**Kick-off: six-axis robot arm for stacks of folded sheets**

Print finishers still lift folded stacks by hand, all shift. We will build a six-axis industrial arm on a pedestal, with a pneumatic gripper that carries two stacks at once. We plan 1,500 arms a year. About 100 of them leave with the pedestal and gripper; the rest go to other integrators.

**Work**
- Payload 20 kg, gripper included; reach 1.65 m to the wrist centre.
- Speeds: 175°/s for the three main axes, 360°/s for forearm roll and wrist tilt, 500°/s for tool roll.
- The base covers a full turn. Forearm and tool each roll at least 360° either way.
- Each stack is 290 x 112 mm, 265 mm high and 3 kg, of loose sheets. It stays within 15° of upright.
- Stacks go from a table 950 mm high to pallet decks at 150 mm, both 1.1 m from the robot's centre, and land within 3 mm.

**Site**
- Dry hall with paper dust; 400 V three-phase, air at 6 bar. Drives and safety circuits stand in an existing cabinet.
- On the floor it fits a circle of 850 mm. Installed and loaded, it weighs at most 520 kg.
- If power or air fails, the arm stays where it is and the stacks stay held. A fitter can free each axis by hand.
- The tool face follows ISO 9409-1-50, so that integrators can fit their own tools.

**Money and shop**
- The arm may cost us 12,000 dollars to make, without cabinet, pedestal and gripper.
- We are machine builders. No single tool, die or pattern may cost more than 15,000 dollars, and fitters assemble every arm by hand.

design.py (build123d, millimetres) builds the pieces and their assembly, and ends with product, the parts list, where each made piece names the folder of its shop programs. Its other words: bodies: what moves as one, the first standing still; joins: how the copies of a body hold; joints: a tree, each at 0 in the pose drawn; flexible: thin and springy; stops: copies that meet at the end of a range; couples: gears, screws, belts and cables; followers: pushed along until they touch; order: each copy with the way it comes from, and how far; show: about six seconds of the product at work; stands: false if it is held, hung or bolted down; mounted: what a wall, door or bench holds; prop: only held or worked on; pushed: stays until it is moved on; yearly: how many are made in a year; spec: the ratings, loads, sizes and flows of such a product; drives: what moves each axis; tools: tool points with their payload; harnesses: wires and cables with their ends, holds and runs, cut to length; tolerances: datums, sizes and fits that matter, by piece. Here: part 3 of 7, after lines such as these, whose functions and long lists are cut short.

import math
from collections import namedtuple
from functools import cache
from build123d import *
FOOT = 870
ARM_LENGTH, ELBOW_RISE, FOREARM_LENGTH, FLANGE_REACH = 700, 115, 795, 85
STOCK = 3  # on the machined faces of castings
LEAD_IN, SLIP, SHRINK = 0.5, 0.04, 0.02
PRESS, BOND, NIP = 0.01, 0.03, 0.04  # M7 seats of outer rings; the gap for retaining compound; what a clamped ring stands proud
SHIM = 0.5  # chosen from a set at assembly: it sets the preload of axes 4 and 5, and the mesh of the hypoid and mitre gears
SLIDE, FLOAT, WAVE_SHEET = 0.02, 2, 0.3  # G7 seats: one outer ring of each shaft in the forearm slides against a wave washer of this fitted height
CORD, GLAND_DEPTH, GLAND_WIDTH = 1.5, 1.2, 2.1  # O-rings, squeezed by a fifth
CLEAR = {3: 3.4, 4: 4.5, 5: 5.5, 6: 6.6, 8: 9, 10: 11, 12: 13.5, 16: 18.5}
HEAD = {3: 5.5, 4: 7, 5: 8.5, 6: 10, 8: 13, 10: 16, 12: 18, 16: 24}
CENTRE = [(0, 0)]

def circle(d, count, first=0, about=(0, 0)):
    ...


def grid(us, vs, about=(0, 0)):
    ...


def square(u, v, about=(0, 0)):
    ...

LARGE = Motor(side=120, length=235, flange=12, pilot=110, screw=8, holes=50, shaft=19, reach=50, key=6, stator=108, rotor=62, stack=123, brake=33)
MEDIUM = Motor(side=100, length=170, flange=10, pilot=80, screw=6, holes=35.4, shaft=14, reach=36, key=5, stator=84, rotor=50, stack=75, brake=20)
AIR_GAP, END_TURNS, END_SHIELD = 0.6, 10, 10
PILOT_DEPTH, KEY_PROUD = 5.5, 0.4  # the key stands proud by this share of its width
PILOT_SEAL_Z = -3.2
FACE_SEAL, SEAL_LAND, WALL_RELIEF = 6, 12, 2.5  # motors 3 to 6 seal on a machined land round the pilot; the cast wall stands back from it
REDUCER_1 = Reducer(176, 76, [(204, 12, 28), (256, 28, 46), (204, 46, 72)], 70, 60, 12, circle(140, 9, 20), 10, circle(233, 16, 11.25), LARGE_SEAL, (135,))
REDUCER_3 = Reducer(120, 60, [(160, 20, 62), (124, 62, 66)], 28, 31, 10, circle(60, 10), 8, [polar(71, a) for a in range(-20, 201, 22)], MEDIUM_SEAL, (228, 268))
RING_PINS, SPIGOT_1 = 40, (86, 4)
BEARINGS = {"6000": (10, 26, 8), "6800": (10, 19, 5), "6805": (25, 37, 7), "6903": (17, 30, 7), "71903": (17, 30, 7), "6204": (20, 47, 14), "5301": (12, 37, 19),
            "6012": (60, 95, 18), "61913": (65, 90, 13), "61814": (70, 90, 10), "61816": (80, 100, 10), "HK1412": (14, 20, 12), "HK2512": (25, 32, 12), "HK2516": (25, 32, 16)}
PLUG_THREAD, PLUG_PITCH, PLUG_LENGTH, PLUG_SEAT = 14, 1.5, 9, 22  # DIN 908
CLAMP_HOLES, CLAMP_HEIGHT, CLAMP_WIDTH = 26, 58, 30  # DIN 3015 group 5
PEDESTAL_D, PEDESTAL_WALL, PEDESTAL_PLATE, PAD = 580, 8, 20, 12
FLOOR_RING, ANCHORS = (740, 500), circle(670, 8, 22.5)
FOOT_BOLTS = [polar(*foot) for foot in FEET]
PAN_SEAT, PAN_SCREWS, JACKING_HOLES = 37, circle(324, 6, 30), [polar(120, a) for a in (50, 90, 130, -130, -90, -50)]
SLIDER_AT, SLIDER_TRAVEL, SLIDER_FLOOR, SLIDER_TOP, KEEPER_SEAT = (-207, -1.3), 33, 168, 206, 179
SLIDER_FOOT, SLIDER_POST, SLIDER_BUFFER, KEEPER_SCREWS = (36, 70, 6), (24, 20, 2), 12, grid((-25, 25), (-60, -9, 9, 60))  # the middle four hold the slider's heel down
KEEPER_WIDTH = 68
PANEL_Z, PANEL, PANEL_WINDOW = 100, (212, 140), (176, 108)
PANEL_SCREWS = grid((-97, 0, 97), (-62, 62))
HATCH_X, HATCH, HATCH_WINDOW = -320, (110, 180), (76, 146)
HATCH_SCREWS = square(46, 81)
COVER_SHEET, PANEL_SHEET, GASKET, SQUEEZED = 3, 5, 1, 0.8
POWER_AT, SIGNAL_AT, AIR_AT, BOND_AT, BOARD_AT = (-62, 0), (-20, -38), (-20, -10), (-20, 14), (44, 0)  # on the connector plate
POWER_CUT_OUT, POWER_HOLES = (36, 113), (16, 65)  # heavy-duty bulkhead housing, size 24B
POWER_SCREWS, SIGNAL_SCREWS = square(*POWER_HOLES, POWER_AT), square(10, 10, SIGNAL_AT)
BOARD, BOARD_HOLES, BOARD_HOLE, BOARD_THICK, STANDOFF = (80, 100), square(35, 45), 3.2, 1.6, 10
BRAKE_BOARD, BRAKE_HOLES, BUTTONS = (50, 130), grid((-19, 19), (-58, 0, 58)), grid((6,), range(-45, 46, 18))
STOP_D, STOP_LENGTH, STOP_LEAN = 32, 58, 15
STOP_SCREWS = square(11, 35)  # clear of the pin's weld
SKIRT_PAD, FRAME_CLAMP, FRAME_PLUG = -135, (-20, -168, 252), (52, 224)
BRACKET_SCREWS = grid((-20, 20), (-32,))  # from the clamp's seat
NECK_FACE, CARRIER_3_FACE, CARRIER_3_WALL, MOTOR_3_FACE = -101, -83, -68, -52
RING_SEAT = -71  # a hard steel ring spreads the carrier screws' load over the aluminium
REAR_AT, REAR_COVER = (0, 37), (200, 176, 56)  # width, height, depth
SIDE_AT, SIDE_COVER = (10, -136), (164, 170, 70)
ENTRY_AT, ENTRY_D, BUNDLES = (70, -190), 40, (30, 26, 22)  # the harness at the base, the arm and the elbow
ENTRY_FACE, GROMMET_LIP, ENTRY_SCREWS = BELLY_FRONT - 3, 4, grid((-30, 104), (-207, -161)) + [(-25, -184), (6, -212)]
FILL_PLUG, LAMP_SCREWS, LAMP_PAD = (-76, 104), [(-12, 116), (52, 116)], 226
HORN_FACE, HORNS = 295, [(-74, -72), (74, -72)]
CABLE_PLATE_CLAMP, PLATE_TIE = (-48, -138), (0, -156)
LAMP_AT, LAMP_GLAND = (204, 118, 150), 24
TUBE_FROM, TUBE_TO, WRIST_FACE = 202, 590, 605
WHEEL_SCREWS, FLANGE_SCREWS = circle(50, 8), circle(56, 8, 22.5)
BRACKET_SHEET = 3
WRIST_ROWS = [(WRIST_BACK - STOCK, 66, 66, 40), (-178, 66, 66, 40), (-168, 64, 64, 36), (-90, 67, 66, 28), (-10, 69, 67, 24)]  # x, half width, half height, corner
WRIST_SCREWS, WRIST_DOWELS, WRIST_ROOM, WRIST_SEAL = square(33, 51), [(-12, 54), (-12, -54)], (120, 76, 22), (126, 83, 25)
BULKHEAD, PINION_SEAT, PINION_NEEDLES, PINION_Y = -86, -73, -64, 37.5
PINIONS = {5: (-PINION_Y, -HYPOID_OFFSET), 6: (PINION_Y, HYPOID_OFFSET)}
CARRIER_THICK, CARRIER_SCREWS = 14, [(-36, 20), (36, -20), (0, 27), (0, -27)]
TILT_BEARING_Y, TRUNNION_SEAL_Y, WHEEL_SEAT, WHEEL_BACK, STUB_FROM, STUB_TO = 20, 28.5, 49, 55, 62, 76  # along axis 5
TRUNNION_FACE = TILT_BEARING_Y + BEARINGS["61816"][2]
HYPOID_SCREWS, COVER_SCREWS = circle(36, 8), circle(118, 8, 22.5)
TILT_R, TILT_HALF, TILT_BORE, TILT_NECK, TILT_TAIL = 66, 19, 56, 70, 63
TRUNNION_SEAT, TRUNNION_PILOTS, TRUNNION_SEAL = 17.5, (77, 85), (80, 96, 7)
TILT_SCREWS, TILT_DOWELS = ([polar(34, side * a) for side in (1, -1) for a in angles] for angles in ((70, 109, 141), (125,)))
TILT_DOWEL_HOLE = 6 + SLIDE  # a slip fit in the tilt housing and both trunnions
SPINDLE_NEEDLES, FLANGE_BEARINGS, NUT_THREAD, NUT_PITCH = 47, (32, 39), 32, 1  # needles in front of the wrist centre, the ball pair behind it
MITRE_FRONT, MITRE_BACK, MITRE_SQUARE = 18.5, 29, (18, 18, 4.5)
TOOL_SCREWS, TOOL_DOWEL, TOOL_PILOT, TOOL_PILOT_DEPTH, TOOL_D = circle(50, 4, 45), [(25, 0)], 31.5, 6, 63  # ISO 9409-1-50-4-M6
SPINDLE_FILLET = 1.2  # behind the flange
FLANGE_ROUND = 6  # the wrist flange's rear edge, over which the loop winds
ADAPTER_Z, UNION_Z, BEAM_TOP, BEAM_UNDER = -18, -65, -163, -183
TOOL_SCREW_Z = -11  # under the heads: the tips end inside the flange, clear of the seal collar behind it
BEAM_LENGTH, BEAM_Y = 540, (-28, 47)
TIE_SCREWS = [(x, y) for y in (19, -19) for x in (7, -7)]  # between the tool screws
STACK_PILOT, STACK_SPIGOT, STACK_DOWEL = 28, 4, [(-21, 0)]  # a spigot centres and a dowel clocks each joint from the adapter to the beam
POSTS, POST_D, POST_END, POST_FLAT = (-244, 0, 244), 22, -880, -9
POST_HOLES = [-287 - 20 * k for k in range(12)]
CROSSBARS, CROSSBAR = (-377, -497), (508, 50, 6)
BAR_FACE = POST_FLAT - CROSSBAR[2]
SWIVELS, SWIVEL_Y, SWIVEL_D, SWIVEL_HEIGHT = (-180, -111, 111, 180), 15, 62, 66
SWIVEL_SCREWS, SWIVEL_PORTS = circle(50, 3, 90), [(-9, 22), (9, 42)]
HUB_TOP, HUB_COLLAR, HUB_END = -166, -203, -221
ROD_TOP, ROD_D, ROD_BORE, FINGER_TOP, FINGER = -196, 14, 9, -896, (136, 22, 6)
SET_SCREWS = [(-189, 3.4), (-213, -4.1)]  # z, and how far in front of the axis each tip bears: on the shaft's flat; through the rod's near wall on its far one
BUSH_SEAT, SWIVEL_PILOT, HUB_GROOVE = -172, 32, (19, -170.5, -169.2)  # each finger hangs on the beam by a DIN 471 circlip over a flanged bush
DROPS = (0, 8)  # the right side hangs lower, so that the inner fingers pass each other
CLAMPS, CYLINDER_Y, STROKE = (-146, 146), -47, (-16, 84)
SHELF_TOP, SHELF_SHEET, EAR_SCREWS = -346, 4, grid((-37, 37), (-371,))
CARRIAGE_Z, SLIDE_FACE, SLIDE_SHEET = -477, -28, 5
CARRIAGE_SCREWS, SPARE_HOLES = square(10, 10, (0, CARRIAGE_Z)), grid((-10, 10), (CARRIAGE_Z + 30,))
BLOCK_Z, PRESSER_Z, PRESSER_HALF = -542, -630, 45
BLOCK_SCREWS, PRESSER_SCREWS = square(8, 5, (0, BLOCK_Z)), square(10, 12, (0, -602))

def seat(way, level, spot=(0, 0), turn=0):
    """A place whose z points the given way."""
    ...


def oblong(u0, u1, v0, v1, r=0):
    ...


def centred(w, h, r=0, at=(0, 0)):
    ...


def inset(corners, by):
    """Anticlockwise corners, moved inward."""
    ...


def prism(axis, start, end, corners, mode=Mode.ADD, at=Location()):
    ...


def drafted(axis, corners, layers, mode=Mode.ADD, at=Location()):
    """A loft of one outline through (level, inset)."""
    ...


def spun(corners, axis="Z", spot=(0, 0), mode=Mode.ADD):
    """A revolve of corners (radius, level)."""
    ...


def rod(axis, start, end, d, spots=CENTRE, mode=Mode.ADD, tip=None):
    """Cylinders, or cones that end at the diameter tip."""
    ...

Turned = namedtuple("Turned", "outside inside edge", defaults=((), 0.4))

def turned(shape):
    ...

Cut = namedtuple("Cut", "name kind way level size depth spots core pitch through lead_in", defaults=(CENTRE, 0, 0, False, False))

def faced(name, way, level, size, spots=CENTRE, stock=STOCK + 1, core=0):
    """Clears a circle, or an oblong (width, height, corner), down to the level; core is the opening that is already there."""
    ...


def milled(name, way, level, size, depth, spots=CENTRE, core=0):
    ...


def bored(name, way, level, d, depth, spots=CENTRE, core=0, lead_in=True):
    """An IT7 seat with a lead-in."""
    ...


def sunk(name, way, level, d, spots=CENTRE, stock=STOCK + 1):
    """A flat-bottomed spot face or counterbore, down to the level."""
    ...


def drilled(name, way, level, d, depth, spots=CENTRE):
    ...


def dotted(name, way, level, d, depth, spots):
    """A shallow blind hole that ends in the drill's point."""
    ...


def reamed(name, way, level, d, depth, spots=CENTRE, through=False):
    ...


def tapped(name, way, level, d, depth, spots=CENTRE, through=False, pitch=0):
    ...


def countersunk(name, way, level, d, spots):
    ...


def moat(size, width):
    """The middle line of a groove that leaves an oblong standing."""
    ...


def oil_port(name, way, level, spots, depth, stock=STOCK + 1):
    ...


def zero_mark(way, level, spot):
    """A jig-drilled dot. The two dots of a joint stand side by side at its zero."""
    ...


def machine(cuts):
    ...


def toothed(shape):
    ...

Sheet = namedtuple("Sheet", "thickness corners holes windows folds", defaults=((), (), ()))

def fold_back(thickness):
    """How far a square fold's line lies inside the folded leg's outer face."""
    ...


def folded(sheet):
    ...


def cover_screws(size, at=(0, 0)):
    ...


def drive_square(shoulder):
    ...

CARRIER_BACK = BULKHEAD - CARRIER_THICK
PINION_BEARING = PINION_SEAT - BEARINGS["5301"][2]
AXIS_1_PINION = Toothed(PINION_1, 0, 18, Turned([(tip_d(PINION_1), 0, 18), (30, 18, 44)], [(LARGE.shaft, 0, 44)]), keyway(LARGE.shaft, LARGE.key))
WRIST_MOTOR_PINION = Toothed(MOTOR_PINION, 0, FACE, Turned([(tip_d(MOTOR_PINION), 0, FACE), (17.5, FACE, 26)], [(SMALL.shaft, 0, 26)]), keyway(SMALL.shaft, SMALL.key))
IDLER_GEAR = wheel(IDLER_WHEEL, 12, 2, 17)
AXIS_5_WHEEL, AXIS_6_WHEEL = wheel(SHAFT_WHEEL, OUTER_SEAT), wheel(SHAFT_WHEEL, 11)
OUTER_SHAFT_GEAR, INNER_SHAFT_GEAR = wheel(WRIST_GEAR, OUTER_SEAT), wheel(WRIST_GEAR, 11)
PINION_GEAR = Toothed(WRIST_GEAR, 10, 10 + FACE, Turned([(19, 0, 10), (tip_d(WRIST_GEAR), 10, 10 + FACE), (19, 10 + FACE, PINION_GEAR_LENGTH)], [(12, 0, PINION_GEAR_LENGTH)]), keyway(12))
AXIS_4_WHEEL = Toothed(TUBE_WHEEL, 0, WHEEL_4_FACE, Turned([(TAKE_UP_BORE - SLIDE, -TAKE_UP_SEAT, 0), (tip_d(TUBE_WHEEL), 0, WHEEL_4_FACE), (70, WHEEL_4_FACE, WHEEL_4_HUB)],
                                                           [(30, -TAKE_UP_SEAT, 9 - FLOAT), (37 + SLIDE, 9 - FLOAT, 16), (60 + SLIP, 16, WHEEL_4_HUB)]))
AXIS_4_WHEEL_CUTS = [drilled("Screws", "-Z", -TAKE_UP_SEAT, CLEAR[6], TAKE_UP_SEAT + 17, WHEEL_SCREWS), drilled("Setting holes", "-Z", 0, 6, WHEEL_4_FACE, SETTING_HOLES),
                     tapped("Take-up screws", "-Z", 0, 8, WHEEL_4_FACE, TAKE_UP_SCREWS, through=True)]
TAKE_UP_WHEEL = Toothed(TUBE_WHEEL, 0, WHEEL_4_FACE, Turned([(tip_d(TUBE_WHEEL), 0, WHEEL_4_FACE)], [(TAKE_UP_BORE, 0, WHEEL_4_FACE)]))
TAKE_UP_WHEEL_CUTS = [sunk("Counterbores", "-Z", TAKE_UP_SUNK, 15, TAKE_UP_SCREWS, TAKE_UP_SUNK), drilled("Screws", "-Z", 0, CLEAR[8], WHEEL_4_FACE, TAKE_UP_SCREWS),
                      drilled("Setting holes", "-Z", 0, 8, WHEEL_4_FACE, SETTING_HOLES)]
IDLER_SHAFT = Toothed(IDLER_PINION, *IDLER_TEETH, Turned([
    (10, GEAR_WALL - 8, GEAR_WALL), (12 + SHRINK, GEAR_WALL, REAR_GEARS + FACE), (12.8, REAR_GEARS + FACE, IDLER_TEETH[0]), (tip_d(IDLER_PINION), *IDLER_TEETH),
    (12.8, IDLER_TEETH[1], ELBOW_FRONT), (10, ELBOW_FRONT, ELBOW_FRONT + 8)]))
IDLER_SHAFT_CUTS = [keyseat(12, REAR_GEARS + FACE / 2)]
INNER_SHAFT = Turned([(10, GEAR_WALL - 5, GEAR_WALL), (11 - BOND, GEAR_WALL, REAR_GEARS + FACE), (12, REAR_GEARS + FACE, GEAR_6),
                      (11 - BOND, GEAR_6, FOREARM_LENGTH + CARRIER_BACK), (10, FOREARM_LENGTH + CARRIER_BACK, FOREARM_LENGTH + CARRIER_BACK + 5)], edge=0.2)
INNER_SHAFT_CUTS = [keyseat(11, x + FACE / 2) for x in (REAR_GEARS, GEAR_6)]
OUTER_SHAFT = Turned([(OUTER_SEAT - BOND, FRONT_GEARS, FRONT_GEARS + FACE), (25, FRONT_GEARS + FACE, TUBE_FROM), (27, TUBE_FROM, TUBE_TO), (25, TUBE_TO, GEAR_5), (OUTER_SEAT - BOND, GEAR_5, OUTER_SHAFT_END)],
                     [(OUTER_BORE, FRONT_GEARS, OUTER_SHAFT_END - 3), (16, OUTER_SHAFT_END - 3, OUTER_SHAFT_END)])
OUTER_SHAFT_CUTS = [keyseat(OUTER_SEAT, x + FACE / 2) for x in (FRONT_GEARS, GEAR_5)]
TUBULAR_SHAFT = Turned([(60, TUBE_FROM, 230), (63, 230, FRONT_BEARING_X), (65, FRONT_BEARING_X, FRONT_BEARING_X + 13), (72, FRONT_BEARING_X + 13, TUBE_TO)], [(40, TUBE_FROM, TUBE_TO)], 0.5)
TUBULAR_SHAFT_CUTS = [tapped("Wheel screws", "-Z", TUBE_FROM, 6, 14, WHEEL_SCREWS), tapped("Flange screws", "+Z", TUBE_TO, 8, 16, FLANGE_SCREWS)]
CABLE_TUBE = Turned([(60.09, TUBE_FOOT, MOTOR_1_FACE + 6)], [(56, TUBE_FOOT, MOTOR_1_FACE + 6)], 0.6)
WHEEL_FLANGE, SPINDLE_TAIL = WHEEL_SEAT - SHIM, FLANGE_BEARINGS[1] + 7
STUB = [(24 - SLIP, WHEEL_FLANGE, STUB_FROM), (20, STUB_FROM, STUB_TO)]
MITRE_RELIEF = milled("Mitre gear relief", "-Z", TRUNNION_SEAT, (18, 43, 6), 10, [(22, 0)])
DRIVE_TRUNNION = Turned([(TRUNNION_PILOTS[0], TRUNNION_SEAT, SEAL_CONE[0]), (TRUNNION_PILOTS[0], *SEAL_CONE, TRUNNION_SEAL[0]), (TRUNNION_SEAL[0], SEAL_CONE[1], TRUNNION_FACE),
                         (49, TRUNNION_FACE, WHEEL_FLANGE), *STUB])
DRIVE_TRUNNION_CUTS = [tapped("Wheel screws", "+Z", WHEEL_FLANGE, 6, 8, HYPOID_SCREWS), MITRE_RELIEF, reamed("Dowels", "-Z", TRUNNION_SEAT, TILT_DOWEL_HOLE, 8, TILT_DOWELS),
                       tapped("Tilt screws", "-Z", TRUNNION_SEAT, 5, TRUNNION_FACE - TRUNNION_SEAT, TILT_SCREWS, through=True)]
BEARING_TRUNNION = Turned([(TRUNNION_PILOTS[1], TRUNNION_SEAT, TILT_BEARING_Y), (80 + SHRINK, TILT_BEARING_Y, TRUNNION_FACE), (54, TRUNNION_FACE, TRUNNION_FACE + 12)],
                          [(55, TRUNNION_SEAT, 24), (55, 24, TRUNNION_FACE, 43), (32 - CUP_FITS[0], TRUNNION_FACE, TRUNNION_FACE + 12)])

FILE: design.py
BEARING_TRUNNION_CUTS = [MITRE_RELIEF, reamed("Dowels", "-Z", TRUNNION_SEAT, TILT_DOWEL_HOLE, 8, TILT_DOWELS),
                         drilled("Tilt screws", "+Z", TRUNNION_FACE, CLEAR[5], TRUNNION_FACE - TRUNNION_SEAT, TILT_SCREWS), countersunk("Countersinks", "+Z", TRUNNION_FACE, 11.2, TILT_SCREWS)]
SQUARE_FROM = MITRE_FRONT + 0.5  # set back, so that the gear is clamped
CROSS_SHAFT = Turned([(22, SQUARE_FROM, MITRE_BACK + SHIM), (25, MITRE_BACK + SHIM, WHEEL_FLANGE - 6), (49, WHEEL_FLANGE - 6, WHEEL_FLANGE), STUB[0], (20 - BOND, STUB_FROM, STUB_TO)])
CROSS_SHAFT_CUTS = [drive_square(MITRE_BACK + SHIM), tapped("End screw", "-Z", SQUARE_FROM, 5, 14), tapped("Wheel screws", "+Z", WHEEL_FLANGE, 6, 6, HYPOID_SCREWS, through=True)]
TOOL_FLANGE = Turned([(17, 0.5 - SPINDLE_TAIL, SQUARE_FROM), (22, SQUARE_FROM, MITRE_BACK), (25, MITRE_BACK, FLANGE_REACH - 10), (TOOL_D, FLANGE_REACH - 10, FLANGE_REACH)])
TOOL_FLANGE_CUTS = [drive_square(MITRE_BACK), tapped("End screw", "-Z", 0.5 - SPINDLE_TAIL, 8, 18),
                    bored("Centring bore", "+Z", FLANGE_REACH, TOOL_PILOT, TOOL_PILOT_DEPTH), tapped("Tool screws", "+Z", FLANGE_REACH, 6, 10, TOOL_SCREWS, through=True),
                    reamed("Dowel", "+Z", FLANGE_REACH, 6, 10, TOOL_DOWEL, through=True),  # the dowel hole goes through
                    zero_mark("+Y", TOOL_D / 2, (0, FLANGE_REACH - 7))]
INNER_SPACER = Turned([(22, SHIM - FLANGE_BEARINGS[0], MITRE_FRONT)], [(17.1, SHIM - FLANGE_BEARINGS[0], MITRE_FRONT)], 0.3)
COLLAR_FACE = TILT_NECK + 4.5
SEAL_COLLAR = Turned([(32 + SHRINK, SPINDLE_NEEDLES + 16, TILT_NECK), (37, TILT_NECK, TILT_NECK + 3, 54), (54, TILT_NECK + 3, COLLAR_FACE)],
                     [(27, SPINDLE_NEEDLES + 16, COLLAR_FACE - 4), (32, COLLAR_FACE - 4, COLLAR_FACE)])
NUT_RELIEF = (29.8, TILT_TAIL - 10, TILT_TAIL - 8)
BEARING_NUT = Turned([(NUT_RELIEF[0], SPINDLE_TAIL, NUT_RELIEF[2]), (NUT_THREAD, NUT_RELIEF[2], TILT_TAIL)])
BEARING_NUT_CUTS = [milled("Screw room", "-Z", SPINDLE_TAIL, 25, 13), dotted("Spanner holes", "+Z", TILT_TAIL, 3, 2, circle(20, 2))]


# ---- Turned pieces of the gripper
def stack_pilot(way, level):
    return bored("Pilot", way, level, STACK_PILOT, STACK_SPIGOT + 0.5)


def stack_dowel(way, level, d=6):
    return reamed("Stack dowel", way, level, d, 8, STACK_DOWEL)


ADAPTER = Turned([(TOOL_D, ADAPTER_Z, 0), (TOOL_PILOT - SLIP, 0, 4)])
ADAPTER_CUTS = [sunk("Counterbores", "-Z", TOOL_SCREW_Z, 10.5, TOOL_SCREWS, TOOL_SCREW_Z - ADAPTER_Z), drilled("Tool screws", "-Z", TOOL_SCREW_Z, CLEAR[6], -TOOL_SCREW_Z, TOOL_SCREWS),
                tapped("Tie screws", "-Z", ADAPTER_Z, 6, -ADAPTER_Z, TIE_SCREWS, through=True), reamed("Dowel", "+Z", 0, 6, 8, TOOL_DOWEL),
                stack_pilot("-Z", ADAPTER_Z), stack_dowel("-Z", ADAPTER_Z)]
TIE_ROD = Turned([(6, -190, 0)], edge=0.6)
COLUMN = Turned([(STACK_PILOT - SLIDE, BEAM_TOP - STACK_SPIGOT, BEAM_TOP), (56, BEAM_TOP, UNION_Z)], [(20, BEAM_TOP - STACK_SPIGOT, UNION_Z - 50), (STACK_PILOT, UNION_Z - 50, UNION_Z)])
COLUMN_CUTS = [cut for way, level in (("+Z", UNION_Z), ("-Z", BEAM_TOP)) for cut in (drilled("Tie rods", way, level, CLEAR[6], (UNION_Z - BEAM_TOP) / 2 + 1, TIE_SCREWS), stack_dowel(way, level))]
FINGER_HUB = Turned([(28, HUB_END, HUB_COLLAR), (38, HUB_COLLAR, BEAM_UNDER - 0.5), (20 - 2 * SLIP, BEAM_UNDER - 0.5, HUB_TOP)], [(ROD_D + 0.1, HUB_END, ROD_TOP), (8, ROD_TOP, HUB_TOP)])
FINGER_HUB_CUTS = [tapped("Set screw", "-Y", -step[0] / 2, 5, (step[0] - bore[0]) / 2 + 1.1, [(0, z)], through=True) for (z, _), step, bore in zip(SET_SCREWS, FINGER_HUB.outside[1::-1], FINGER_HUB.inside[::-1])]
FINGER_ROD = Turned([(11.7, FINGER_TOP - FINGER[2], FINGER_TOP), (ROD_D, FINGER_TOP, ROD_TOP)], [(ROD_BORE, FINGER_TOP - FINGER[2], ROD_TOP)], 0.3)
FINGER_ROD_CUTS = [drilled("Screw holes", "-Y", -ROD_D / 2, 5.1, 4, [(0, SET_SCREWS[1][0] + drop) for drop in DROPS])]

# ======== Sheet and plate ========
FLOOR_PLATE = Sheet(PEDESTAL_PLATE, FLOOR_RING[0], [(FLOOR_RING[1], CENTRE), (22, ANCHORS)])
PEDESTAL_TOP = Sheet(PEDESTAL_PLATE, PEDESTAL_D - PEDESTAL_WALL, [(120, CENTRE)])
PEDESTAL_TOP_CUTS = [tapped("Foot bolts", "+Z", PEDESTAL_PLATE, 16, PEDESTAL_PLATE, FOOT_BOLTS, through=True)]
FOOT_PAD = Sheet(PAD + STOCK, oblong(-24, 30, -52, 52, 4), [(19, CENTRE)])
FOOT_PAD_CUTS = [faced("Foot seat", "+Z", PAD, (72, 120, 11), [(3, 0)], STOCK), bored("Guide sleeve", "+Z", PAD, 25, PAD, core=19)]  # all three in one set-up, after welding
PANEL_GASKET = Sheet(GASKET, centred(*PANEL, 8), [(CLEAR[5], PANEL_SCREWS)], [centred(*PANEL_WINDOW, 6)])
STANDOFFS = [(BOARD_AT[0] + u, BOARD_AT[1] + v) for u, v in BOARD_HOLES]
CONNECTOR_PLATE = Sheet(PANEL_SHEET, centred(*PANEL, 8), [(CLEAR[5], PANEL_SCREWS), (20.3, [SIGNAL_AT])], [centred(*POWER_CUT_OUT, 2, POWER_AT)])
CONNECTOR_PLATE_CUTS = [tapped("Power socket", "+Z", PANEL_SHEET, 4, PANEL_SHEET, POWER_SCREWS, True), tapped("Signal socket", "+Z", PANEL_SHEET, 3, PANEL_SHEET, SIGNAL_SCREWS, True),
                        tapped("Air inlet", "+Z", PANEL_SHEET, 12, PANEL_SHEET, [AIR_AT], True, 1), reamed("Standoffs", "+Z", PANEL_SHEET, 4.2, PANEL_SHEET, STANDOFFS, True),
                        tapped("Earth screw", "+Z", PANEL_SHEET, 5, PANEL_SHEET, [BOND_AT], True)]
HATCH_GASKET = Sheet(GASKET, centred(*HATCH, 8), [(CLEAR[5], HATCH_SCREWS)], [centred(*HATCH_WINDOW, 8)])
HATCH_COVER = Sheet(COVER_SHEET, centred(*HATCH, 8), [(CLEAR[5], HATCH_SCREWS), (14, BUTTONS)])
HATCH_COVER_CUTS = [reamed("Standoffs", "+Z", COVER_SHEET, 4.2, COVER_SHEET, BRAKE_HOLES, True)]
REAR_GASKET, SIDE_GASKET = (Sheet(GASKET, centred(w, h, 22), [(CLEAR[5], cover_screws((w, h)))], [centred(w - 28, h - 26, 8)]) for w, h, _ in (REAR_COVER, SIDE_COVER))
BUTTON_MEMBRANE = Sheet(2, centred(64, 136, 8))
PRESSURE_RING = Sheet(CARRIER_3_WALL - RING_SEAT, MEDIUM.pilot - 3.5, [(34, CENTRE), (CLEAR[10], REDUCER_3.screws)])
WHEEL_SHIM = Sheet(SHIM, 49, [(24.2, CENTRE), (CLEAR[6], HYPOID_SCREWS)])
STOP_BRACKET = Sheet(12, centred(46, 94, 12), [(CLEAR[8], STOP_SCREWS)])
STOP_KEEPER = Sheet(5, centred(KEEPER_WIDTH, 180, 6), [], [centred(SLIDER_POST[0] + 1, SLIDER_POST[1] + 2 * SLIDER_TRAVEL + SLIDER_BUFFER, 2)])
STOP_KEEPER_CUTS = [drilled("Screws", "+Z", STOP_KEEPER.thickness, CLEAR[6], STOP_KEEPER.thickness, KEEPER_SCREWS), countersunk("Countersinks", "+Z", STOP_KEEPER.thickness, 13.44, KEEPER_SCREWS)]
SHELF_FOLD = -fold_back(SHELF_SHEET)
CABLE_BRACKET = Sheet(SHELF_SHEET, oblong(-37, 37, -46, 2 * SHELF_FOLD + 52, 5), [(CLEAR[6], BRACKET_SCREWS)], [], [("Y", SHELF_FOLD, 1, 90)])
CABLE_BRACKET_CUTS = [drilled("Clamp screws", "+Y", 0, CLEAR[6], SHELF_SHEET, grid((-CLAMP_HOLES, CLAMP_HOLES), (SKIRT_PAD - FRAME_CLAMP[1],)))]
CABLE_PLATE = Sheet(BRACKET_SHEET, [(-88, -46, 4), (-88, -156, 10), (30, -208, 14), (76, -176, 10), (88, -46, 4), (57, -77, 20), (30, -91, 40), (0, -97, 40), (-30, -91, 40), (-57, -77, 20)],
                    [(CLEAR[8], HORNS), (CLEAR[6], [(-62, -116), (-66, -132), (-16, -102), *circle(16, 2, 45, PLATE_TIE), (56, -124), (56, -138)]),
                     (CLEAR[6], grid((0,), (-CLAMP_HOLES, CLAMP_HOLES), CABLE_PLATE_CLAMP))])
ENTRY_PLATE = Sheet(2, [(-40, -222, 6), *((ENTRY_AT[0] + y, z, r) for y, z, r in ((-16, -222, 2), (-16, ENTRY_AT[1] + 16, 15), (16, ENTRY_AT[1] + 16, 15), (16, -222, 2))),
                        (114, -222, 6), (114, -152, 6), (-40, -152, 6)], [(CLEAR[5], ENTRY_SCREWS)])  # slips over the harness and keeps the grommet in
LAMP_FOLD = LAMP_AT[2] - fold_back(BRACKET_SHEET)
LAMP_HOLE = LAMP_FOLD - fold_back(BRACKET_SHEET) + LAMP_PAD + BRACKET_SHEET - LAMP_AT[0]
LAMP_BRACKET = Sheet(BRACKET_SHEET, [(24, 105, 6), (24, 126, 6), (-34, 138, 2), (-34, LAMP_HOLE + 16, 5), (-LAMP_AT[1] - 17, LAMP_HOLE + 16, 12), (-LAMP_AT[1] - 17, LAMP_HOLE - 14, 12),
                                     (-76, LAMP_HOLE - 14, 2), (-76, 136, 4), (-62, 105, 6)],
                     [(CLEAR[6], [(-y, z) for y, z in LAMP_SCREWS]), (16.5, [(-LAMP_AT[1], LAMP_HOLE)])], [], [("Y", LAMP_FOLD, 1, 90)])
GRIPPER_CROSSBAR = Sheet(CROSSBAR[2], centred(*CROSSBAR[:2], 2), [], [centred(CLEAR[5], 20 + CLEAR[5], 2.7, (x, 0)) for x in POSTS])
GRIPPER_CROSSBAR_CUTS = [tapped("Rails", "+Z", CROSSBAR[2], 3, CROSSBAR[2], grid(CLAMPS, (-15, 15)), True),
                         tapped("Cylinder brackets", "+Z", CROSSBAR[2], 5, CROSSBAR[2], [(x + u, z - CROSSBARS[0]) for x in CLAMPS for u, z in EAR_SCREWS], True)]
EAR_FOLD = -BAR_FACE - SHELF_FOLD
EAR_HOLE = EAR_FOLD - SHELF_FOLD - SHELF_TOP + EAR_SCREWS[0][1]
SHELF_HALF = [(19, 35, 2), (19, 27, 1), (26, 27, 1), (26, EAR_HOLE - 10, 3), (48, EAR_HOLE - 10, 3), (48, 64, 4)]
CYLINDER_BRACKET = Sheet(SHELF_SHEET, SHELF_HALF + [(-u, v, r) for u, v, r in SHELF_HALF[::-1]],
                         [(16.5, [(0, -CYLINDER_Y)]), (CLEAR[5], [(u, EAR_HOLE) for u, _ in EAR_SCREWS])], [], [("Y", EAR_FOLD, -1, 90)])
SLIDE_PLATE = Sheet(SLIDE_SHEET, [(-17, -621, 2), (17, -621, 2), (17, -422, 2), (4, -422, 2), (4, -524, 3), (-4, -524, 3), (-4, -422, 2), (-17, -422, 2)])
SLIDE_PLATE_CUTS = [drilled("Carriage screws", "+Z", SLIDE_SHEET, CLEAR[3], SLIDE_SHEET, CARRIAGE_SCREWS + PRESSER_SCREWS + SPARE_HOLES), tapped("Rod block", "+Z", SLIDE_SHEET, 4, SLIDE_SHEET, BLOCK_SCREWS, True)]
BLADE_FOLD = PRESSER_HALF - fold_back(BRACKET_SHEET)
BLADE = [(BLADE_FOLD + 8, PRESSER_Z + 9, 2), (BLADE_FOLD + 14, PRESSER_Z, 3), (BLADE_FOLD + 96, PRESSER_Z, 3), (BLADE_FOLD + 96, PRESSER_Z + 11, 3), (BLADE_FOLD + 12, PRESSER_Z + 48, 4)]
PRESSER = Sheet(BRACKET_SHEET, BLADE + [(-u, v, r) for u, v, r in BLADE[::-1]], [], [], [("X", BLADE_FOLD, 1, 90), ("X", -BLADE_FOLD, -1, 90)])
PRESSER_CUTS = [tapped("Slide screws", "-Z", 0, 3, BRACKET_SHEET, PRESSER_SCREWS + grid((-33, 33), (PRESSER_Z + 41,)), True)]
SWIVEL_FINGER = Sheet(FINGER[2], [(-FINGER[1] / 2, -FINGER[0], 3), (FINGER[1] / 2, -FINGER[0], 3), (FINGER[1] / 2, 11, 10), (-FINGER[1] / 2, 11, 10)], [(12, CENTRE)])


def make_cable_tube():
    with BuildPart() as tube:
        turned(CABLE_TUBE)
    return tube.part


def make_axis_1_pinion():
    with BuildPart() as pinion:
        toothed(AXIS_1_PINION)
    return pinion.part


def make_stop_bracket():
    with BuildPart() as bracket:
        folded(STOP_BRACKET)
    return bracket.part


def make_stop_keeper():
    with BuildPart() as keeper:
        folded(STOP_KEEPER)
        machine(STOP_KEEPER_CUTS)
    return keeper.part


def make_pressure_ring():
    with BuildPart() as ring:
        folded(PRESSURE_RING)
    return ring.part


def make_entry_plate():
    with BuildPart() as plate:
        folded(ENTRY_PLATE)
    return plate.part


def make_cable_bracket():
    with BuildPart() as bracket:
        folded(CABLE_BRACKET)
        machine(CABLE_BRACKET_CUTS)
    return bracket.part


def make_idler_shaft():
    with BuildPart() as shaft:
        toothed(IDLER_SHAFT)
        machine(IDLER_SHAFT_CUTS)
    return shaft.part


def make_idler_gear():
    with BuildPart() as gear:
        toothed(IDLER_GEAR)
    return gear.part


def make_tubular_shaft():
    with BuildPart() as shaft:
        turned(TUBULAR_SHAFT)
        machine(TUBULAR_SHAFT_CUTS)
    return shaft.part


def make_axis_4_wheel():
    with BuildPart() as gear:
        toothed(AXIS_4_WHEEL)
        machine(AXIS_4_WHEEL_CUTS)
    return gear.part


def make_take_up_wheel():
    with BuildPart() as gear:
        toothed(TAKE_UP_WHEEL)
        machine(TAKE_UP_WHEEL_CUTS)
    return gear.part


def make_outer_shaft():
    with BuildPart() as shaft:
        turned(OUTER_SHAFT)
        machine(OUTER_SHAFT_CUTS)
    return shaft.part


def make_axis_5_wheel():
    with BuildPart() as gear:
        toothed(AXIS_5_WHEEL)
    return gear.part


def make_outer_shaft_gear():
    with BuildPart() as gear:
        toothed(OUTER_SHAFT_GEAR)
    return gear.part


def make_inner_shaft():
    with BuildPart() as shaft:
        turned(INNER_SHAFT)
        machine(INNER_SHAFT_CUTS)
    return shaft.part


def make_axis_6_wheel():
    with BuildPart() as gear:
        toothed(AXIS_6_WHEEL)
    return gear.part


def make_inner_shaft_gear():
    with BuildPart() as gear:
        toothed(INNER_SHAFT_GEAR)
    return gear.part


def make_wrist_motor_pinion():
    with BuildPart() as pinion:
        toothed(WRIST_MOTOR_PINION)
    return pinion.part


def make_drive_trunnion():
    with BuildPart() as trunnion:
        turned(DRIVE_TRUNNION)
        machine(DRIVE_TRUNNION_CUTS)
    return trunnion.part


def make_seal_collar():
    with BuildPart() as collar:
        turned(SEAL_COLLAR)
    return collar.part


def make_wheel_shim():
    with BuildPart() as shim:
        folded(WHEEL_SHIM)
    return shim.part


def make_inner_spacer():
    with BuildPart() as spacer:
        turned(INNER_SPACER)
    return spacer.part


def make_tool_flange():
    with BuildPart() as flange:
        turned(TOOL_FLANGE)
        back = flange.faces().filter_by(Plane.XY).sort_by(Axis.Z)[-2]
        fillet(back.inner_wires()[0].edges(), SPINDLE_FILLET)
        machine(TOOL_FLANGE_CUTS)
    return flange.part


def make_bearing_trunnion():
    with BuildPart() as trunnion:
        turned(BEARING_TRUNNION)
        machine(BEARING_TRUNNION_CUTS)
    return trunnion.part


def make_cross_shaft():
    with BuildPart() as shaft:
        turned(CROSS_SHAFT)
        machine(CROSS_SHAFT_CUTS)
    return shaft.part


def make_pinion_gear():
    with BuildPart() as gear:
        toothed(PINION_GEAR)
    return gear.part


def make_cable_plate():
    with BuildPart() as plate:
        folded(CABLE_PLATE)
    return plate.part


def make_lamp_bracket():
    with BuildPart() as bracket:
        folded(LAMP_BRACKET)
    return bracket.part


def make_panel_gasket():
    with BuildPart() as gasket:
        folded(PANEL_GASKET)
    return gasket.part


def make_connector_plate():
    with BuildPart() as plate:
        folded(CONNECTOR_PLATE)
        machine(CONNECTOR_PLATE_CUTS)
    return plate.part


def make_hatch_gasket():
    with BuildPart() as gasket:
        folded(HATCH_GASKET)
    return gasket.part


def make_hatch_cover():
    with BuildPart() as cover:
        folded(HATCH_COVER)
        machine(HATCH_COVER_CUTS)
    return cover.part


def make_button_membrane():
    with BuildPart() as membrane:
        folded(BUTTON_MEMBRANE)
    return membrane.part

def make_rear_gasket():
    with BuildPart() as gasket:
        folded(REAR_GASKET)
    return gasket.part


def make_side_gasket():
    with BuildPart() as gasket:
        folded(SIDE_GASKET)
    return gasket.part


def make_floor_plate():
    with BuildPart() as plate:
        folded(FLOOR_PLATE)
    return plate.part


def make_pedestal_top():
    with BuildPart() as top:
        folded(PEDESTAL_TOP)
        machine(PEDESTAL_TOP_CUTS)
    return top.part


def make_foot_pad():
    with BuildPart() as pad:
        folded(FOOT_PAD)
        machine(FOOT_PAD_CUTS)
    return pad.part


def make_adapter():
    with BuildPart() as adapter:
        turned(ADAPTER)
        machine(ADAPTER_CUTS)
    return adapter.part


def make_tie_rod():
    with BuildPart() as bar:
        turned(TIE_ROD)
    return bar.part


def make_finger_hub():
    with BuildPart() as hub:
        turned(FINGER_HUB)
        spun(oblong(HUB_GROOVE[0] / 2, 11, *HUB_GROOVE[1:]), mode=Mode.SUBTRACT)
        machine(FINGER_HUB_CUTS)
    return hub.part


def make_finger_rod():
    with BuildPart() as bar:
        turned(FINGER_ROD)
        machine(FINGER_ROD_CUTS)
    return bar.part


def make_swivel_finger():
    with BuildPart() as finger:
        folded(SWIVEL_FINGER)
    return finger.part


def make_gripper_crossbar():
    with BuildPart() as crossbar:
        folded(GRIPPER_CROSSBAR)
        machine(GRIPPER_CROSSBAR_CUTS)
    return crossbar.part


def make_slide_plate():
    with BuildPart() as plate:
        folded(SLIDE_PLATE)
        machine(SLIDE_PLATE_CUTS)
    return plate.part


def make_presser():
    with BuildPart() as presser:
        folded(PRESSER)
        machine(PRESSER_CUTS)
    return presser.part


def make_cylinder_bracket():
    with BuildPart() as bracket:
        folded(CYLINDER_BRACKET)
    return bracket.part


def make_column():
    with BuildPart() as column:
        turned(COLUMN)
        machine(COLUMN_CUTS)
    return column.part


def make_bearing_nut():
    with BuildPart() as nut:
        turned(BEARING_NUT)
        machine(BEARING_NUT_CUTS)
    return nut.part


# ======== Sawn, spun and milled pieces ========
PEDESTAL_HEIGHT = FOOT - PAD - 2 * PEDESTAL_PLATE


def make_pedestal_tube():
    with BuildPart() as tube:
        rod("Z", 0, PEDESTAL_HEIGHT, PEDESTAL_D)
        rod("Z", 0, PEDESTAL_HEIGHT, PEDESTAL_D - 2 * PEDESTAL_WALL, mode=Mode.SUBTRACT)
    return tube.part


def make_stop_pin():
    with BuildPart() as pin:
        rod("Z", -STOP_LENGTH, STOP_D, STOP_D)
        split(bisect_by=Plane.XY.rotated((0, STOP_LEAN, 0)), keep=Keep.BOTTOM)
    return pin.part


STOP_SLIDER = (SLIDER_FOOT, SLIDER_FLOOR, SLIDER_TOP)
STOP_SLIDER_CUTS = [Cut("Post", "groove", "+Z", SLIDER_TOP, moat(SLIDER_POST, 28), SLIDER_TOP - KEEPER_SEAT + 0.3, core=28), milled("Grease pocket", "-Z", SLIDER_FLOOR, (20, 50, 8), 1)]


def make_stop_slider():
    with BuildPart() as slider:
        prism("Z", SLIDER_FLOOR, SLIDER_TOP, centred(*SLIDER_FOOT))
        machine(STOP_SLIDER_CUTS)
    return slider.part


PAN_SHEET, PAN_DEPTH, PAN_R = 1.5, 31, 171
PAN_INSIDE = [(0, 0), (142, 0, 8), (148, PAN_DEPTH, 6), (PAN_R, PAN_DEPTH)]
BOTTOM_PAN_CUTS = [drilled("Screws", "+Z", PAN_DEPTH, CLEAR[5], PAN_SHEET, PAN_SCREWS)]


def make_bottom_pan():
    with BuildPart() as pan:
        wall = inset(PAN_INSIDE + [(PAN_R, 60), (0, 60)], -PAN_SHEET)
        spun(PAN_INSIDE + [(PAN_R, PAN_DEPTH - PAN_SHEET), (*wall[2][:2], PAN_INSIDE[2][2] - PAN_SHEET), wall[1], (0, -PAN_SHEET)])
        machine(BOTTOM_PAN_CUTS)
    return pan.part


WRIST_FLANGE = ((2 * WRIST_ROWS[0][1], 2 * WRIST_ROWS[0][2], WRIST_ROWS[0][3]), TUBE_TO - 3, WRIST_FACE)
WRIST_FLANGE_CUTS = [
    faced("Wrist face", "+Z", WRIST_FACE, (140, 140, 11)),
    bored("Shaft seal", "+Z", WRIST_FACE, 32, 9),
    Cut("O-ring groove", "groove", "+Z", WRIST_FACE, WRIST_SEAL, 1.5, core=2.8),
    sunk("Counterbores", "+Z", WRIST_FACE - 8.5, 14, FLANGE_SCREWS, 8.5),
    drilled("Flange screws", "+Z", WRIST_FACE - 8.5, CLEAR[8], 10, FLANGE_SCREWS),
    drilled("Wrist screws", "+Z", WRIST_FACE, CLEAR[8], 18, WRIST_SCREWS),
    reamed("Dowels", "+Z", WRIST_FACE, 6, 8, WRIST_DOWELS),
    faced("Back", "-Z", TUBE_TO - 3, (140, 140, 11)),
    bored("Shaft pilot", "-Z", TUBE_TO - 3, 72 + SLIP, 3),
    bored("Outer shaft bearing", "-Z", TUBE_TO, 37 - PRESS, 7),
    zero_mark("-Z", TUBE_TO - 3, (0, 56)),
]
PINION_CARRIER = ((118, 74, 21), CARRIER_BACK, BULKHEAD)
PINION_CARRIER_CUTS = [
    bored("Pinion bearings", "+Z", BULKHEAD, BEARINGS["5301"][1] + SLIDE, BULKHEAD - PINION_BEARING - NIP, list(PINIONS.values())),
    milled("Gear hub ways", "+Z", PINION_BEARING + NIP, 26, 8.5, list(PINIONS.values())),
    drilled("Shaft way", "+Z", BULKHEAD, 15, CARRIER_THICK),
    drilled("Screws", "+Z", BULKHEAD, CLEAR[5], CARRIER_THICK, CARRIER_SCREWS),
    bored("Inner shaft bearing", "-Z", CARRIER_BACK, 19 + SLIDE, 5 + FLOAT, core=15),
]


def wrist_flange_skin():
    size, back, front = WRIST_FLANGE
    with BuildPart() as skin:
        drafted("Z", centred(*size), [(back - 2, 0.5), (front + 2, 0)])
        fillet(skin.edges().group_by(Axis.Z)[0], FLANGE_ROUND)
    return skin.part


def make_wrist_flange():
    with BuildPart() as flange:
        add(wrist_flange_skin())
        machine(WRIST_FLANGE_CUTS)
    return flange.part


def make_pinion_carrier():
    with BuildPart() as carrier:
        prism("Z", *PINION_CARRIER[1:], centred(*PINION_CARRIER[0]))
        machine(PINION_CARRIER_CUTS)
    return carrier.part


BEAM_THICK = BEAM_TOP - BEAM_UNDER
SWIVEL_SPOTS = grid(SWIVELS, (SWIVEL_Y,))
ALL_SWIVEL_SCREWS = [(x + u, y + v) for x, y in SWIVEL_SPOTS for u, v in SWIVEL_SCREWS]
GRIPPER_BEAM_CUTS = [
    bored("Actuator pilots", "+Z", BEAM_TOP, SWIVEL_PILOT, BEAM_TOP - BUSH_SEAT, SWIVEL_SPOTS),
    bored("Bushes", "+Z", BUSH_SEAT, 23, BUSH_SEAT - BEAM_UNDER + 0.5, SWIVEL_SPOTS),
    sunk("Counterbores", "+Z", BEAM_TOP - 9, 14, grid(POSTS, (0,)), 9),
    drilled("Post screws", "+Z", BEAM_TOP - 9, CLEAR[8], BEAM_THICK - 9, grid(POSTS, (0,))),
    drilled("Tie screws", "+Z", BEAM_TOP, CLEAR[6], BEAM_THICK, TIE_SCREWS),
    stack_pilot("+Z", BEAM_TOP),
    stack_dowel("+Z", BEAM_TOP),
    drilled("Actuator screws", "+Z", BEAM_TOP, CLEAR[4], BEAM_THICK, ALL_SWIVEL_SCREWS),
]
GRIPPER_POST_CUTS = [
    faced("Flat", "-Y", POST_FLAT, (40, 250, 11), [(0, -405)], stock=POST_D / 2 + POST_FLAT),
    tapped("Crossbar screws", "-Y", POST_FLAT, 5, POST_D / 2 - POST_FLAT, grid((0,), POST_HOLES), through=True),
    tapped("Beam screw", "+Z", BEAM_UNDER, 8, 22),
]
ROD_BLOCK = (26, 21, 18)
BLOCK_BACK = SLIDE_FACE - SLIDE_SHEET
ROD_BLOCK_CUTS = [tapped("Piston rod", "+Z", BLOCK_Z + ROD_BLOCK[2] / 2, 6, ROD_BLOCK[2], [(0, CYLINDER_Y)], through=True),
                  drilled("Screws", "-Y", BLOCK_BACK - ROD_BLOCK[1], CLEAR[4], ROD_BLOCK[1], BLOCK_SCREWS)]


def make_gripper_beam():
    with BuildPart() as beam:
        prism("X", -BEAM_LENGTH / 2, BEAM_LENGTH / 2, oblong(*BEAM_Y, BEAM_UNDER, BEAM_TOP))
        machine(GRIPPER_BEAM_CUTS)
    return beam.part


def make_gripper_post():
    with BuildPart() as post:
        rod("Z", POST_END, BEAM_UNDER, POST_D)
        machine(GRIPPER_POST_CUTS)
    return post.part


def make_rod_block():
    with BuildPart() as block:
        prism("X", -ROD_BLOCK[0] / 2, ROD_BLOCK[0] / 2, centred(*ROD_BLOCK[1:], 0, (BLOCK_BACK - ROD_BLOCK[1] / 2, BLOCK_Z)))
        machine(ROD_BLOCK_CUTS)
    return block.part



def motor_sockets(motor):
    """Mouths of the power and the resolver socket, and the way in which their plugs come out."""
    if motor is LARGE:
        return [(-motor.side / 2 - 20, y, motor.length - 50) for y in (-14, 18)], (0, 0, -1)
    return [(0, y, motor.length + 10) for y in (-11, 11)], (0, 0, 1)


def stack_levels(motor):
    start = motor.flange + 6 + END_TURNS
    return start, start + motor.stack


def brake_levels(motor):
    start = stack_levels(motor)[1] + END_TURNS + 3
    return start, start + motor.brake


@cache
def make_motor_housing(motor):
    half, length, cap = motor.side / 2, motor.length, round(0.78 * motor.length)
    flat, screws, (brake, shield) = 0.7 * half, square(motor.holes, motor.holes), brake_levels(motor)
    with BuildPart() as housing:
        prism("Z", motor.flange, length, [(half, -flat), (half, flat), (flat, half), (-flat, half), (-half, flat), (-half, -flat), (-flat, -half), (flat, -half)])
        rod("Z", motor.flange, length, HEAD[motor.screw] + 2, screws, Mode.SUBTRACT)
        if motor is LARGE:
            with Locations([Rot(0, 0, 90 * k) * Pos(half, v, (motor.flange + cap) / 2) for k in range(4) for v in range(-36, 37, 8)]):
                Box(5, 3.5, cap - motor.flange, mode=Mode.SUBTRACT)  # cooling ribs
        with Locations([Rot(0, 0, 90 * k) * Pos(half, 0, cap + 0.5) for k in range(4)]):
            Box(1, motor.side, 1, mode=Mode.SUBTRACT)  # seam of the resolver cap
        prism("Z", 0, motor.flange, centred(motor.side, motor.side, 5))
        rod("Z", 0, motor.flange, CLEAR[motor.screw], screws, Mode.SUBTRACT)
        turned(Turned([(motor.pilot - SLIP, -PILOT_DEPTH, 1)], edge=0.8))
        if motor is LARGE:
            spun(centred(2 * GLAND_DEPTH, GLAND_WIDTH, 0, (motor.pilot / 2, PILOT_SEAL_Z)), mode=Mode.SUBTRACT)
            rod("X", half - 1, half + 1, 6, grid((-32, 32), (length - 8,)))  # screws of the resolver cap
        else:
            spun(centred(GLAND_WIDTH, 2 * GLAND_DEPTH, 0, ((motor.pilot + FACE_SEAL) / 2, 0)), mode=Mode.SUBTRACT)
        rod("Z", -PILOT_DEPTH, length - 6, motor.shaft + 4.1, mode=Mode.SUBTRACT)
        rod("Z", motor.flange + 4, brake, motor.stator, mode=Mode.SUBTRACT)
        rod("Z", brake, shield, 0.8 * motor.side, mode=Mode.SUBTRACT)
        rod("Z", shield + END_SHIELD, length - 4, 0.5 * motor.side, mode=Mode.SUBTRACT)
        (power, resolver), _ = motor_sockets(motor)
        if motor is LARGE:
            prism("Z", power[2], length, oblong(-half - 38, -half + 4, -33, 33, 3))
            spun(oblong(10, 14.2, power[2], power[2] + 12), spot=power[:2], mode=Mode.SUBTRACT)  # M23
            spun(oblong(4, 7.7, resolver[2], resolver[2] + 9), spot=resolver[:2], mode=Mode.SUBTRACT)  # M12
        else:
            prism("Z", length, power[2], centred(24, 38, 2))
            prism("Z", power[2] - 9, power[2], centred(18.4, 10, 0, power), Mode.SUBTRACT)  # Mini-Fit 2x4
            prism("Z", resolver[2] - 6, resolver[2], centred(13.3, 7.3, 0, resolver), Mode.SUBTRACT)  # Micro-Fit 2x4
    return housing.part


@cache
def make_motor_stator(motor):
    (start, end), bore, back, rim = stack_levels(motor), motor.rotor / 2 + AIR_GAP, motor.stator / 2, 0.03 * motor.side
    with BuildPart() as stator:
        spun(oblong(bore + rim, back - rim, start - END_TURNS, end + END_TURNS, 3))
        spun(oblong(bore, back, start, end))
    return stator.part


@cache
def make_motor_rotor(motor):
    with BuildPart() as rotor:
        turned(Turned([(motor.shaft + PRESS, -motor.reach, -6), (motor.shaft + 4, -6, motor.length - 8)]))
        rod("Z", *stack_levels(motor), motor.rotor)
        prism("X", 0, motor.shaft / 2 + KEY_PROUD * motor.key, oblong(-motor.key / 2, motor.key / 2, 2 - motor.reach, 24 - motor.reach, motor.key / 2))
    return rotor.part


@cache
def make_motor_brake(motor):
    start, end = brake_levels(motor)
    with BuildPart() as brake:
        turned(Turned([(0.72 * motor.side, start, start + 3), (0.6 * motor.side, start + 3, start + 6), (0.8 * motor.side, start + 6, end)], [(motor.shaft + 4.4, start, end)]))
    return brake.part


@cache
def make_motor_resolver(motor):
    start = brake_levels(motor)[1] + END_SHIELD
    with BuildPart() as resolver:
        turned(Turned([(0.5 * motor.side, start, start + 10), (0.44 * motor.side, start + 10, start + 18)], [(motor.shaft + 4.6, start, start + 18)]))
    return resolver.part



def reducer_levels(reducer):
    """Top of the carrier's flange, thickness of a disc, and both faces of the end plate."""
    flange, disc = round(0.37 * reducer.length), round(0.125 * reducer.length)
    return flange, disc, flange + 2 * disc + 1, flange + 3 * disc + 3


def reducer_spots(reducer):
    """The cranks, the carrier's posts, and the diameter of a crank's journal."""
    return circle(2 * reducer.crank, 3), circle(reducer.hub / 2 + reducer.bore / 2 - 6, 3, 60), round(reducer.hub / 11)


def carrier_threads(reducer):
    return [tapped("Carrier screws", "-Z", 0, reducer.screw, reducer_levels(reducer)[0] - 6, reducer.screws, through=True)]


def case_threads(reducer):
    return [tapped("Case screws", "+Z", reducer.case[0][2], reducer.case_screw, 20, reducer.case_screws, through=True)]


def case_seal(reducer):
    """Middle diameter of the O-ring round the case's pilot, and the level of its face."""
    return reducer.case[-1][0] + 5, reducer.case[-1][1]


def case_ports(reducer, place=Location()):
    """The port of reducer 1 is its drain, level with the floor under the discs."""
    d, z = (reducer.case[1][0], reducer.case[1][1] + 5) if reducer is REDUCER_1 else (reducer.case[0][0], reducer.case[0][2] - 13)
    return [place * Rot(0, 0, angle) * seat("+X", d / 2 - 4, (0, z)) for angle in reducer.ports]


def make_reducer_case(reducer):
    (flange, _, plate, _), (widest, rim, _) = reducer_levels(reducer), max(reducer.case)
    with BuildPart() as case:
        turned(Turned(reducer.case, [(reducer.hub + 0.1, reducer.case[0][1], plate), (reducer.hub - 11.9, plate, reducer.case[-1][2])], 0.8))
        if reducer is not REDUCER_1:
            spun(oblong(6.03, reducer.hub / 2, *reducer.case[-1][1:]))  # oil cover, which steadies the input gear
        rod("Z", flange + 0.5, plate + 1, round(reducer.hub / 28), circle(reducer.hub, RING_PINS))
        machine([drilled("Case screws", "-Z", reducer.case[1][1], CLEAR[10], 18, reducer.case_screws)] if reducer is REDUCER_1 else case_threads(reducer))
        d, face = case_seal(reducer)
        spun(centred(GLAND_WIDTH, 2 * GLAND_DEPTH, 0, (d / 2, face)), mode=Mode.SUBTRACT)
        machine([zero_mark("-X", -widest / 2, (0, rim + 6))])
        for port in case_ports(reducer):
            with Locations(port):
                if reducer is REDUCER_1:
                    rod("Z", -24, 0, PLUG_SEAT - 1)
                machine(oil_port("Oil plug", "+Z", 0, CENTRE, (widest - reducer.hub) / 2 + 4))
    return case.part


def make_reducer_carrier(reducer):
    (flange, _, plate, top), (cranks, posts, journal) = reducer_levels(reducer), reducer_spots(reducer)
    with BuildPart() as carrier:
        turned(Turned([(reducer.hub - SLIP, 0, flange)], [(reducer.bore, 0, flange)], 0.8))
        if reducer is REDUCER_1:
            spun(oblong(reducer.bore / 2 + 1, (SPIGOT_1[0] - SLIP) / 2, -SPIGOT_1[1], 0))
        rod("Z", flange, plate, 1.8 * journal, posts)
        turned(Turned([(reducer.hub - 12, plate, top)], [(reducer.bore, plate, top)]))
        rod("Z", flange - 4, top, journal, cranks, Mode.SUBTRACT)
        machine(carrier_threads(reducer))
        spun(centred(GLAND_WIDTH, 2 * GLAND_DEPTH, 0, (reducer.seal / 2, 0)), mode=Mode.SUBTRACT)
    return carrier.part
